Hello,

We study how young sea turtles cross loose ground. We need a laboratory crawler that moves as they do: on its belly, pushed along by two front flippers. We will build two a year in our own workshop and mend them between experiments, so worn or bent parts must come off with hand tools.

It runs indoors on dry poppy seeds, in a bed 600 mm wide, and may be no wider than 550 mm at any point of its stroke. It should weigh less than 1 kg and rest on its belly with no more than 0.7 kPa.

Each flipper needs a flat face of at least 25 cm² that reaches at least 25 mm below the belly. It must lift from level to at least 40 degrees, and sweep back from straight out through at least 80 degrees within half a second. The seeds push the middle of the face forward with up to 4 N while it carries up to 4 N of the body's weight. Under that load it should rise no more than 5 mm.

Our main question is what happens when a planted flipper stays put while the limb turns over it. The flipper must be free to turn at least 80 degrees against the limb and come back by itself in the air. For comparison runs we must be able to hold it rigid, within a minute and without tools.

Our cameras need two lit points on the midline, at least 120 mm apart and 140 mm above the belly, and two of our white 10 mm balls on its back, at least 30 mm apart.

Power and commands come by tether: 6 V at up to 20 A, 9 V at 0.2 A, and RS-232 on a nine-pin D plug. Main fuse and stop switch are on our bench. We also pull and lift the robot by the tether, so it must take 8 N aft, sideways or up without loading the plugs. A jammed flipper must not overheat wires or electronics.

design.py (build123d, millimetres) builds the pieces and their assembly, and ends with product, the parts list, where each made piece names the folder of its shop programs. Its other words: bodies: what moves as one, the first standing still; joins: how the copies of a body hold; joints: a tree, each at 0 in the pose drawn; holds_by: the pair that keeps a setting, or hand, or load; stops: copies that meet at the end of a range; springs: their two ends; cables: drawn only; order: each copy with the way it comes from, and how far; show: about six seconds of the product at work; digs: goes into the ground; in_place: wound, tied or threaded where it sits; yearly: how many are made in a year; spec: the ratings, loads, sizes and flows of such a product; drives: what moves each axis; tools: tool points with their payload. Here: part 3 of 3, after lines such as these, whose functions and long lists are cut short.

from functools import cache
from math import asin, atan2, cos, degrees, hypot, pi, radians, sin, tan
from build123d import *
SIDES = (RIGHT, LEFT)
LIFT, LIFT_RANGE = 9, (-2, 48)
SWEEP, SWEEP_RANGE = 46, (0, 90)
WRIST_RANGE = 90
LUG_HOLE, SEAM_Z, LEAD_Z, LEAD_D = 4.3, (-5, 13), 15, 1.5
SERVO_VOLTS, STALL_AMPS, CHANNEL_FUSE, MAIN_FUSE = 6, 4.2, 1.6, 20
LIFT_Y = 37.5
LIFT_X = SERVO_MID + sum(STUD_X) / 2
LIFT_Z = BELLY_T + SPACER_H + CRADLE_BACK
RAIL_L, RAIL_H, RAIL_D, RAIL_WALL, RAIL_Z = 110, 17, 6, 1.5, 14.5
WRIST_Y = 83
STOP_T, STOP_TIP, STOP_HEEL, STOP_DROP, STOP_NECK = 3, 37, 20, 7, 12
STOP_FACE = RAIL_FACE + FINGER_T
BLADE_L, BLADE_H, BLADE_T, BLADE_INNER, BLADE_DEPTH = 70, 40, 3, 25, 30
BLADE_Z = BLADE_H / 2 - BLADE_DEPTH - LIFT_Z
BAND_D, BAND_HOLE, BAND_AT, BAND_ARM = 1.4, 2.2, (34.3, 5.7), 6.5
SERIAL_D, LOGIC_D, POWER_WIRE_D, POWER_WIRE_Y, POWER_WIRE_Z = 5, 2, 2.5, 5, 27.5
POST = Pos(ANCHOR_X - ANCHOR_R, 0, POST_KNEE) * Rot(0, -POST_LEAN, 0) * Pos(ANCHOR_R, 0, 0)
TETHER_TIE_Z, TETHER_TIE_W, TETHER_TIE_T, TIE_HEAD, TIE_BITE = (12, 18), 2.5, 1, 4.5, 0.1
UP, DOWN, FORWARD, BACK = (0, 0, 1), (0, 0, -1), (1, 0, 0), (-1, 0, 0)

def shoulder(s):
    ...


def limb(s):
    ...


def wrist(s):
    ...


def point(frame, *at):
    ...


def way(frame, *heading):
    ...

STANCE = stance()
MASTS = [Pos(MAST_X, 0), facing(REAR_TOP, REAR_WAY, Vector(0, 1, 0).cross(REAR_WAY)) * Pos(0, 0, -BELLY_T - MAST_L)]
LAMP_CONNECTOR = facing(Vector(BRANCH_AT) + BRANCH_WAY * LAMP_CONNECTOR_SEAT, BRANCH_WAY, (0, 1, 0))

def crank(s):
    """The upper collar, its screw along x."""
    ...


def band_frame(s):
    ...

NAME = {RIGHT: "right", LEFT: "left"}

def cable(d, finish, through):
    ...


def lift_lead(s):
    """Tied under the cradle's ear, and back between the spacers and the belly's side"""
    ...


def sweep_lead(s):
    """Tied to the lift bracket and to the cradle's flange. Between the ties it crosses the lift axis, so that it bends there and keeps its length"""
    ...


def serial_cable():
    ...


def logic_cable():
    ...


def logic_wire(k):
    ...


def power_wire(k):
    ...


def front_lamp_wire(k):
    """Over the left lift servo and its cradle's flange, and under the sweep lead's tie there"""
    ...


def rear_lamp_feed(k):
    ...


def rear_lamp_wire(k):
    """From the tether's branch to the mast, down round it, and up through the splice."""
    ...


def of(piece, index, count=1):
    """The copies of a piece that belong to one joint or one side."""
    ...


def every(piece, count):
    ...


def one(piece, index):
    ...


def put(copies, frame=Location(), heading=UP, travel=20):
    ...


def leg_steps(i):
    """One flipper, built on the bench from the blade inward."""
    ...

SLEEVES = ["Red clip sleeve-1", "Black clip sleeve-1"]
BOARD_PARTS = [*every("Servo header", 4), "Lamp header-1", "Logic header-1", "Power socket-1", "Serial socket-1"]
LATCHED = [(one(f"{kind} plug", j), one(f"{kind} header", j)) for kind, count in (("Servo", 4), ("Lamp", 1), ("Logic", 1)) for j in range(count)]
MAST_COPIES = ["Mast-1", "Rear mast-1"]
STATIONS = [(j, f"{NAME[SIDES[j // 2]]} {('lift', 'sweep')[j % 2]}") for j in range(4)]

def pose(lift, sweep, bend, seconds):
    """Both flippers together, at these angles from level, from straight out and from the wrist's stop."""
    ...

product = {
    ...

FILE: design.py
    "joins": [
        *[[copy, one("Servo cradle", j), "press"] for j in range(4) for copy in of("Stud", j, 4) + of("Idler standoff", j)],
        *[[copy, "Belly plate-1", "press"] for copy in every("Board standoff", 4)],
        *[[copy, "Controller board-1", "solder"] for copy in BOARD_PARTS],
        *[[plug, header, "snap"] for plug, header in LATCHED], ["Power plug-1", "Power socket-1", "press"],
        *[[one("Bracket tie", i), one("U-bracket", 2 * i), "tie"] for i in range(2)],
        *[[tie, one("Servo cradle", 2 * i), "tie"] for i in range(2) for tie in of("Cradle tie", i, 2)],
        *[[tie, "Tether anchor-1", "tie"] for tie in every("Tether tie", 2)],
        *[join for i in range(2) for join in (
            [one("Binder clip", i), one("Rail", i), "clamp"],
            [one("Crocodile clip", i), one("Blade", i), "clamp"], [SLEEVES[i], one("Crocodile clip", i), "press"],
            [one("Marker ball", i), "Cover-1", "glue"], [one("Globe", i), MAST_COPIES[i], "glue"],
            [one("Lamp", i), one("Globe", i), "glue"], [one("Splice sleeve", i), MAST_COPIES[i], "glue"], [one("Glue dab", i), "Rail-1", "glue"])],
        *[[one("Mast foot", i), mast, "press"] for i, mast in enumerate(MAST_COPIES)],
        ["Rail patch-1", "Rail-1", "glue"], ["Rail sleeve-1", "Rail-1", "glue"],
        # These are bound by turns of the adhesive tape
        ["Tether wrap-1", "Tether anchor-1", "glue"], ["Tether wrap-1", "Serial plug-1", "glue"], ["Logic connector-1", "Tether wrap-1", "glue"], ["Lamp connector-1", "Tether wrap-1", "glue"],
    ],
    "joints": [joint for s, n in NAME.items() for joint in (
        {"name": f"{n} lift", "type": "hinge", "on": "body", "moves": f"{n} shoulder", "at": point(STANCE, LIFT_X, s * LIFT_Y, LIFT_Z), "axis": way(STANCE, s, 0, 0), "range": [a - LIFT for a in LIFT_RANGE]},
        {"name": f"{n} sweep", "type": "hinge", "on": f"{n} shoulder", "moves": f"{n} limb", "at": point(STANCE * shoulder(s), 0, 0, 0), "axis": way(STANCE * shoulder(s), 0, 0, s), "range": [a - SWEEP for a in SWEEP_RANGE]},
        # The ground turns the planted blade off its finger, and the band, too weak to matter in the push, brings it back
        {"name": f"{n} wrist", "type": "hinge", "on": f"{n} limb", "moves": f"{n} flipper", "at": point(STANCE * wrist(s), 0, 0, RAIL_Z), "axis": way(STANCE * wrist(s), 0, 0, -s), "range": [0, WRIST_RANGE], "holds_by": "load"})],
    "stops": [{"joint": f"{NAME[s]} wrist", "at": at, "between": [one(moving, i), one(stop, i)]}
              for i, s in enumerate(SIDES) for at, moving, stop in ((0, "Blade", "Stop finger"), (WRIST_RANGE, "Set screw", "Stop arm"))],
    # The band pulls with 1.2 to 1.6 N; as the wrist opens it winds onto the collar instead of running straight
    "springs": [{"copy": one("Return band", i), "from": [f"{NAME[s]} limb", point(STANCE * band_frame(s), STOP_T, 0, 0)], "to": [f"{NAME[s]} flipper", point(STANCE * crank(s), BAND_ARM, 0, 0)]} for i, s in enumerate(SIDES)],
    # Peak is the stall torque at 6 V and speed is unloaded; the servo has no continuous rating, so a third of stall stands for it
    "drives": [{"joint": name, "by": [one("Servo case", j), one("Servo output", j)], "rated": 0.8, "peak": 2.4, "speed": 350, "brake": False} for j, name in STATIONS],
    "tools": [{"on": one("Blade", i), "at": point(STANCE * limb(s), STOP_FACE, s * (WRIST_Y + BLADE_L - BLADE_INNER), BLADE_Z), "payload_kg": 0} for i, s in enumerate(SIDES)],
    "digs": every("Blade", 2),
    # Servo rail: bench supply, 6 V 20 A, through a 20 A fuse and a 25 A latching stop switch, by the red and black wires (1.5 mm2, thin wall) to the keyed XT60 socket.
    #   Right lift, right sweep, left lift and left sweep servos (4.2 A each when stalled, 16.8 A in all) have their drivers and potentiometers inside,
    #   and take power and pulses by their own three-wire leads (22 AWG) and 5 A plugs from channels 0 to 3. There are no brakes.
    #   Each channel has a resettable fuse that holds 1.6 A, above the 1.4 A of the rated torque, and is sure to trip from 2.8 A:
    #   it passes a short stall, and opens on a chafed lead or a lasting jam (3.8 A cold, 3.2 A with a warm winding).
    # Logic rail: bench supply, 9 V 0.2 A, by the white cable, the in-line connector and the blue wires to the four-pole header and the 5 V regulator.
    #   Front lamp: 13 mA from the board's lamp header, by a thin pair. Rear lamp: 13 mA from the 9 V, by the thin pair that
    #   plugs into the tether's branch, with its 470 ohm resistor in the splice.
    # Commands: RS-232 from the computer, by the beige cable to the DE-9 socket.
    # Supply, fuse and switch stand on the bench, and the tether is drawn for its first 300 mm only
    "cables": [
        *[cable(LEAD_D, "black rubber", lead(s)) for s in SIDES for lead in (lift_lead, sweep_lead)],
        cable(POWER_WIRE_D, "#c8281e rubber", power_wire(-1)), cable(POWER_WIRE_D, "black rubber", power_wire(1)),
        *[cable(1.4, "#3f8ae0 plastic", logic_wire(k)) for k in SIDES],
        cable(LOGIC_D, "white plastic", logic_cable()),
        cable(SERIAL_D, "#e3d6ba plastic", serial_cable()),
        *[cable(0.7, "#d9cfe0 plastic", wire(k)) for wire in (front_lamp_wire, rear_lamp_feed, rear_lamp_wire) for k in SIDES],
    ],
    # Each splice sleeve is shrunk over its wires before it is glued to the mast
    "order": [
        {"put": ["Belly plate-1"]}, put(every("Board standoff", 4), heading=DOWN, travel=10),
        *[step for i, s in enumerate(SIDES) for step in ({"group": f"{NAME[s]} leg", "steps": leg_steps(i)}, put(f"@{NAME[s]} leg", travel=90), put(of("Belly screw", i, 4), heading=DOWN, travel=10))],
        {"group": "controller", "steps": [{"put": ["Controller board-1"]}, put(BOARD_PARTS)]}, put("@controller", travel=40), put(every("Board screw", 4)),
        put("Tether anchor-1", heading=BACK, travel=25), put(every("Anchor screw", 2), heading=DOWN, travel=10),
        put([plug for plug, _ in LATCHED]), put("Power plug-1", heading=FORWARD, travel=10), put("Serial plug-1", heading=BACK), put(every("Thumb screw", 2), heading=BACK, travel=35),
        {"put": every("Tether tie", 2), "in_place": "tied"}, {"put": ["Tether wrap-1"], "in_place": "wound"}, put("Logic connector-1", heading=(0, -1, 0)),
        {"group": "front mast", "steps": [{"put": ["Mast-1"]}, put("Mast foot-1", heading=DOWN)]}, put("@front mast", travel=60), put(["Belly screw-9", "Belly screw-11"], heading=DOWN, travel=10),
        put("Cover-1", travel=60), put(of("Cover screw", 0, 2), heading=(0, -1, 0), travel=8), put(of("Cover screw", 1, 2), heading=(0, 1, 0), travel=8), put(every("Marker ball", 2)),
        {"group": "rear mast", "steps": [{"put": ["Rear mast-1"]}, put("Mast foot-2", heading=DOWN)]}, put("@rear mast", heading=BACK, travel=12), put(["Belly screw-10", "Belly screw-12"], heading=DOWN, travel=10), put("Lamp connector-1", LAMP_CONNECTOR, UP, 10),
        *[step for i, mast in enumerate(MASTS) for step in (put(of("Splice sleeve", i), mast, (BACK, FORWARD)[i], 10), put(of("Globe", i), mast), put(of("Lamp", i), mast, BACK, 10))],
    ],
    "show": [{"light": True, "seconds": 0.2}, pose(45, 0, 0, 1), pose(0, 0, 0, 0.6), pose(0, 85, 70, 1.5), pose(45, 85, 0, 0.6), pose(45, 0, 0, 0.8), pose(0, 0, 0, 0.6), pose(0, SWEEP, 40, 0.8), pose(LIFT, SWEEP, 0, 0.4)],
    "spec": {
        "grams": 790, "volts": SERVO_VOLTS,
        # The seeds' thrust at the middle of each blade, and the robot's own weight pulled by its tether at the upper tie: aft, sideways and up
        "loads": [*[{"on": one("Blade", i), "newtons": 4, "way": way(STANCE * limb(s), *FORWARD), "at": point(STANCE * limb(s), STOP_FACE + BLADE_T, s * (WRIST_Y + BLADE_L / 2 - BLADE_INNER), BLADE_Z - 5)} for i, s in enumerate(SIDES)],
                  *[{"on": "Tether anchor-1", "newtons": 8, "way": way(STANCE, *heading), "at": point(STANCE * POST, 0, 0, TETHER_TIE_Z[-1])} for heading in (BACK, (0, 1, 0), UP)]],
    },
}
